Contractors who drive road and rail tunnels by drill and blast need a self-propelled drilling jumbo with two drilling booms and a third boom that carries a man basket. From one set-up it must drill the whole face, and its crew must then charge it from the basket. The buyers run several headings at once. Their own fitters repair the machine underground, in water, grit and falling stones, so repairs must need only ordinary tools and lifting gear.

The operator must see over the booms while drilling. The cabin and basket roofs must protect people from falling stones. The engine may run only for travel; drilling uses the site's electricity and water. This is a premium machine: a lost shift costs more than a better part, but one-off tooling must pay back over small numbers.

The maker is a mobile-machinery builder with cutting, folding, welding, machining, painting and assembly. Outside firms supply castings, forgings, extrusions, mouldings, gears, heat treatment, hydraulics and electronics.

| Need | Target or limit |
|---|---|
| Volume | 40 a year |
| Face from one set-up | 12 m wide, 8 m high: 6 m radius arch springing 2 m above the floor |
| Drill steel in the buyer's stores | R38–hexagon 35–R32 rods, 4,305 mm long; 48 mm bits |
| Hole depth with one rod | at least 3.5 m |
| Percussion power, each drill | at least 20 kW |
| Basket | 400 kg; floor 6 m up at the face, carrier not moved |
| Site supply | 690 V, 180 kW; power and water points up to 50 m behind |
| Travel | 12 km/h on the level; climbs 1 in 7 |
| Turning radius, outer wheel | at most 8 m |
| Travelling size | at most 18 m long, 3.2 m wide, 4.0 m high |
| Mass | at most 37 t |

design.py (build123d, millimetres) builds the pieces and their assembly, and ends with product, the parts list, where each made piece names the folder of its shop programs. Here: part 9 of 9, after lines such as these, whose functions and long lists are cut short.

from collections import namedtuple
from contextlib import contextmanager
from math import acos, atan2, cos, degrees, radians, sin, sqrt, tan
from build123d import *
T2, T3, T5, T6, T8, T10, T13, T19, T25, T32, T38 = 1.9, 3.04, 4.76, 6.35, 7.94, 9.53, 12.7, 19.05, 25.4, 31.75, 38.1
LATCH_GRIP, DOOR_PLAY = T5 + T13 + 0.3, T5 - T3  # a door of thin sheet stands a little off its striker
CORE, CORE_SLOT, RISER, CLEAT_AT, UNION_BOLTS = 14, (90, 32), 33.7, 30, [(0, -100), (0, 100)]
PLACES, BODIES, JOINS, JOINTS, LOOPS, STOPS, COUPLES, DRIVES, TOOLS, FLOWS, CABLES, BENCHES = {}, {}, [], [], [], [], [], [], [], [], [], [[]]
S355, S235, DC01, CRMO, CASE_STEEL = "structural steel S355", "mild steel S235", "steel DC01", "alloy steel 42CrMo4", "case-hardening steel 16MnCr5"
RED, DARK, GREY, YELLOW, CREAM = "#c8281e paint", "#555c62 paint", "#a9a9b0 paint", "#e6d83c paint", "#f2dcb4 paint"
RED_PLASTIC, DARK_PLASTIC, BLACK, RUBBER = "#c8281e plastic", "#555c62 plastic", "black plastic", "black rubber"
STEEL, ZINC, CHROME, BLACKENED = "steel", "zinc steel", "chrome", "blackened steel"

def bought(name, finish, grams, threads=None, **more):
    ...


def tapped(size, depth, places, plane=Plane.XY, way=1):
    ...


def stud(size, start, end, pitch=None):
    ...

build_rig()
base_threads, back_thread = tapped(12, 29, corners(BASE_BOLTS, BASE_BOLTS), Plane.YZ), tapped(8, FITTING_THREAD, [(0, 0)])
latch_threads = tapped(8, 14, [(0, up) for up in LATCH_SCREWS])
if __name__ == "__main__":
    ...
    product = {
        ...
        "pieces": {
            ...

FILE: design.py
            "Jack barrel": bought("hydraulic jack cylinder 110/70 x 480 with nitrided rod, flange, foot and holding valve", RED, 42000),
            "Jack rod": bought("hydraulic jack cylinder 110/70 x 480 with nitrided rod, flange, foot and holding valve", BLACKENED, 30000),
            "Pillow block": bought("pillow block bearing UCP210", DARK, 2000),
            "Bearing insert": bought("pillow block bearing UCP210", STEEL, 800),
            "Reel motor": bought("hydraulic gear motor 900 Nm with brake, hollow shaft 50 and shrink disc", DARK, 21000, tapped(10, 15, UNION_BOLTS, Plane.XY.offset(170), -1)),
            "Reel motor shaft": bought("hydraulic gear motor 900 Nm with brake, hollow shaft 50 and shrink disc", STEEL, 4000, tapped(48, 52, [(0, 0)], Plane.XY.offset(170), -1)),
            "Slip ring": bought("slip ring unit 1000 V 250 A, three poles and earth", GREY, 8000),
            "Slip ring rotor": bought("slip ring unit 1000 V 250 A, three poles and earth", STEEL, 6000, stud(48, (0, 0, 0), (0, 0, -48))),
            "Water swivel": bought("water swivel, bore 38", "brass", 2500),
            "Water swivel rotor": bought("water swivel, bore 38", STEEL, 1500, stud(48, (0, 0, 0), (0, 0, -48))),
            "Cable coil": bought("trailing cable 3 x 95 + 3 x 16, 1000 V, 70 m on the reel", RUBBER, 350000, material="rubber CR"),
            "Hose coil": bought("water hose 50 with a compression coupling for pipe 33.7, 60 m on the reel", "#d9b98a rubber", 95000, material="rubber EPDM"),
            "Cable cleat": bought("heavy cable clamp DIN 3015-2 for 50, with steel weld plate", STEEL, 700, material=S235),
            "Hinge pin leaf": bought("weld-on steel hinge 120 with a closing stop", DARK, 350, material=S235),
            "Hinge socket leaf": bought("weld-on steel hinge 120 with a closing stop", DARK, 300, material=S235),
            "Roller axle": bought("shouldered roller axle 26 x 314 with an M16 stud", ZINC, 1400, stud(16, (0, 0, 0), (0, 0, -16))),
            "Work lamp": bought("LED work lamp 24 V 50 W", "white", 1100, back_thread),
            "Tail lamp": bought("LED tail, stop and turn lamp 24 V 8 W", "#f0502c plastic", 700, back_thread),
            "Signal lamp": bought("LED signal lamp 24 V 5 W", "#f0502c plastic", 400, back_thread),
            "Camera": bought("reversing camera 24 V", BLACK, 400, back_thread),
            "Stop button": bought("emergency stop button in a yellow box, two opening contacts", YELLOW, 350, back_thread),
            "Reel switch": bought("reel control switch box 24 V", "white", 300, back_thread),
            "Latch case": bought("stainless quarter-turn latch 110 x 135 with detent", "stainless steel", 450, latch_threads),
            "Latch spindle": bought("stainless quarter-turn latch 110 x 135 with detent", "stainless steel", 180, tapped(8, 16, [(0, 0)], Plane.XY.offset(-LATCH_GRIP - T5))),
            "Cover pin": bought("locating pin 12 x 20 with a tapered nose and an M8 stud", ZINC, 20, stud(8, (0, 0, 0), (0, 0, -11))),
            "Beacon": bought("amber LED beacon 24 V on a bracket", "#f07820 plastic", 900, back_thread),
            "Mirror": bought("rear-view mirror 220 x 320 on an arm", GREY, 2800, back_thread),
            "Wiper motor": bought("windscreen wiper with 24 V 60 W motor, washer, arm and blade", BLACK, 2000, back_thread),
            "Wiper arm": bought("windscreen wiper with 24 V 60 W motor, washer, arm and blade", BLACK, 500),
            "Front wiper arm": bought("windscreen wiper with 24 V 60 W motor, washer, arm and blade", BLACK, 800),
            "Prism": bought("survey prism for the total station, M8 stud", "white", 250, stud(8, (0, 0, 0), (0, 0, -10))),
            "Extinguisher": bought("6 kg powder extinguisher in its bracket", RED, 11000, back_thread),
            "Seat": bought("suspension seat with joystick armrests", BLACK, 75000),
            "Console": bought("control console: rig computer, 15 inch touch screen, driving panel with steering lever, gear selector and parking brake switch, fuse box and stop button, 24 V", DARK, 45000),
            "Pedal unit": bought("pedal unit: dual-circuit reverse-modulating brake valve and 24 V throttle pedal", BLACK, 9000),
            "Air conditioner": bought("cabin air conditioner, heater and pressuriser 24 V 700 W, with dust filter", DARK, 32000),
            "Rear window": bought("laminated safety glass 824 x 594 x 6", "clear", 7300, material="glass"),
            "Quarter window": bought("laminated safety glass 414 x 534 x 6", "clear", 3300, material="glass"),
            "Upper window": bought("laminated safety glass 664 x 604 x 6", "clear", 6000, material="glass"),
            "Lower window": bought("laminated safety glass 624 x 454 x 6", "clear", 4200, material="glass"),
            "Windscreen": bought("laminated safety glass 984 x 1404 x 6", "clear", 20700, material="glass"),
            "Bolt M8x35": {"bought": "ISO4017 M8x35"},
            "Bolt M10x25": {"bought": "ISO4017 M10x25"},
            "Bolt M12x30": {"bought": "ISO4017 M12x30"},
            "Bolt M12x45": {"bought": "ISO4017 M12x45"},
            "Bolt M12x55": {"bought": "ISO4017 M12x55"},
            "Bolt M12x90": {"bought": "ISO4017 M12x90"},
            "Bolt M16x45": {"bought": "ISO4017 M16x45"},
            "Bolt M20x50": {"bought": "ISO4017 M20x50"},
            "Bolt M24x70": {"bought": "ISO4017 M24x70"},
            "Button screw M6x16": {"bought": "ISO7380 M6x16"},
            "Button screw M8x16": {"bought": "ISO7380 M8x16"},
            "Cap screw M3x8": {"bought": "ISO4762 M3x8"},
            "Cap screw M12x35": {"bought": "ISO4762 M12x35"},
            "Cap screw M16x70": {"bought": "ISO4762 M16x70"},
            "Cap screw M20x65": {"bought": "ISO4762 M20x65"},
        },
        "bodies": BODIES,
        "joins": JOINS,
        "joints": JOINTS,
        "stops": STOPS,
        "loops": LOOPS,
        "couples": COUPLES,
        "drives": DRIVES,
        "tools": TOOLS,
        # 690 V, 200 A: trailing cable > cleat > its cores in the reel's shaft > slip ring > conduit > main breaker and earth-fault relay >
        #   a contactor and a cable with an earth core for each of two power packs (75 kW, 78 A), the water pump (11 kW, 12 A) and the
        #   compressor (7.5 kW, 9 A). The frame has an earth wire and a stud of its own.
        # 24 V, 90 A: charger in the switchgear, or alternator and batteries (100 A fuse) > console's fuse box > cabin lamps, beacon,
        #   wipers, air conditioner (30 A), throttle pedal, gearbox and engine controls, parking brake solenoid, and by one supply and
        #   CAN cable to each of three valve driver boards > valve solenoids (1 A each), front lamps and sensors. Rear lamps and camera hang on
        #   the switchgear, the fan on the engine.
        # CAN, with 24 V, on M12 plugs: control box > the swing, lift and telescope sensors and the inclinometer of each boom, and its hub.
        #   Wrist hub > roll-over, tilt, feed swing, extension and feed. Basket hub > level, slew, floor inclinometer, control station,
        #   stop button and the second stage's sensor.
        # 210 bar, percussion up to 235: tank > power packs, or the diesel's tramming pump > valve banks > a pair of hoses to each
        #   cylinder and motor > cooler > filter > tank. Brakes: tramming pump > brake unit > pedal > one circuit to each axle, whose
        #   pressure holds the springs off. Water: reel > riser > swivel > pump > cooler > flushing valves > flushing heads. Air: compressor >
        #   flushing valves > oil mist to each drill. Hoses end at their ports without fittings
        # The stop buttons at the rear, on the console and in the basket open the two-channel stop relay, which drops the four
        #   contactors, the solenoids' supply and the engine; holding valves then shut, and the axles' brakes close by their springs.
        "cables": CABLES,
        "order": BENCHES[0],
        "show": [
            {"move": {"cabin lift": 500, "right swing": 10, "right lift": 22, "right telescope": -700, "right roll-over": -36, "right feed tilt": 9, "right feed swing": -9,
                      "left swing": 27, "left feed swing": -20, "left roll-over": -20, "left feed tilt": 3, "basket lift": 15, "basket level": 15}, "seconds": 1.5},
            {"move": {"right feed extension": 700, "left lift": 20, "left feed tilt": 9, "left telescope": 700, "left feed extension": 500,
                      "basket swing": 11, "basket slew": 15, "basket telescope": 800, "basket second stage": 800}, "seconds": 1.5},
            {"move": {"right drill feed": 3800, "right rotation": 1440, "left drill feed": 3800, "left rotation": 1440}, "seconds": 2.5, "steady": True},
            {"move": {"right drill feed": 0, "left drill feed": 0}, "seconds": 1},
        ],
        "carries": [{"on": ["Basket floor-1"], "newtons": 4000}],
        "spec": {"grams": 33000000, "volts": 690, "watts": 180000, "flows": FLOWS},
    }
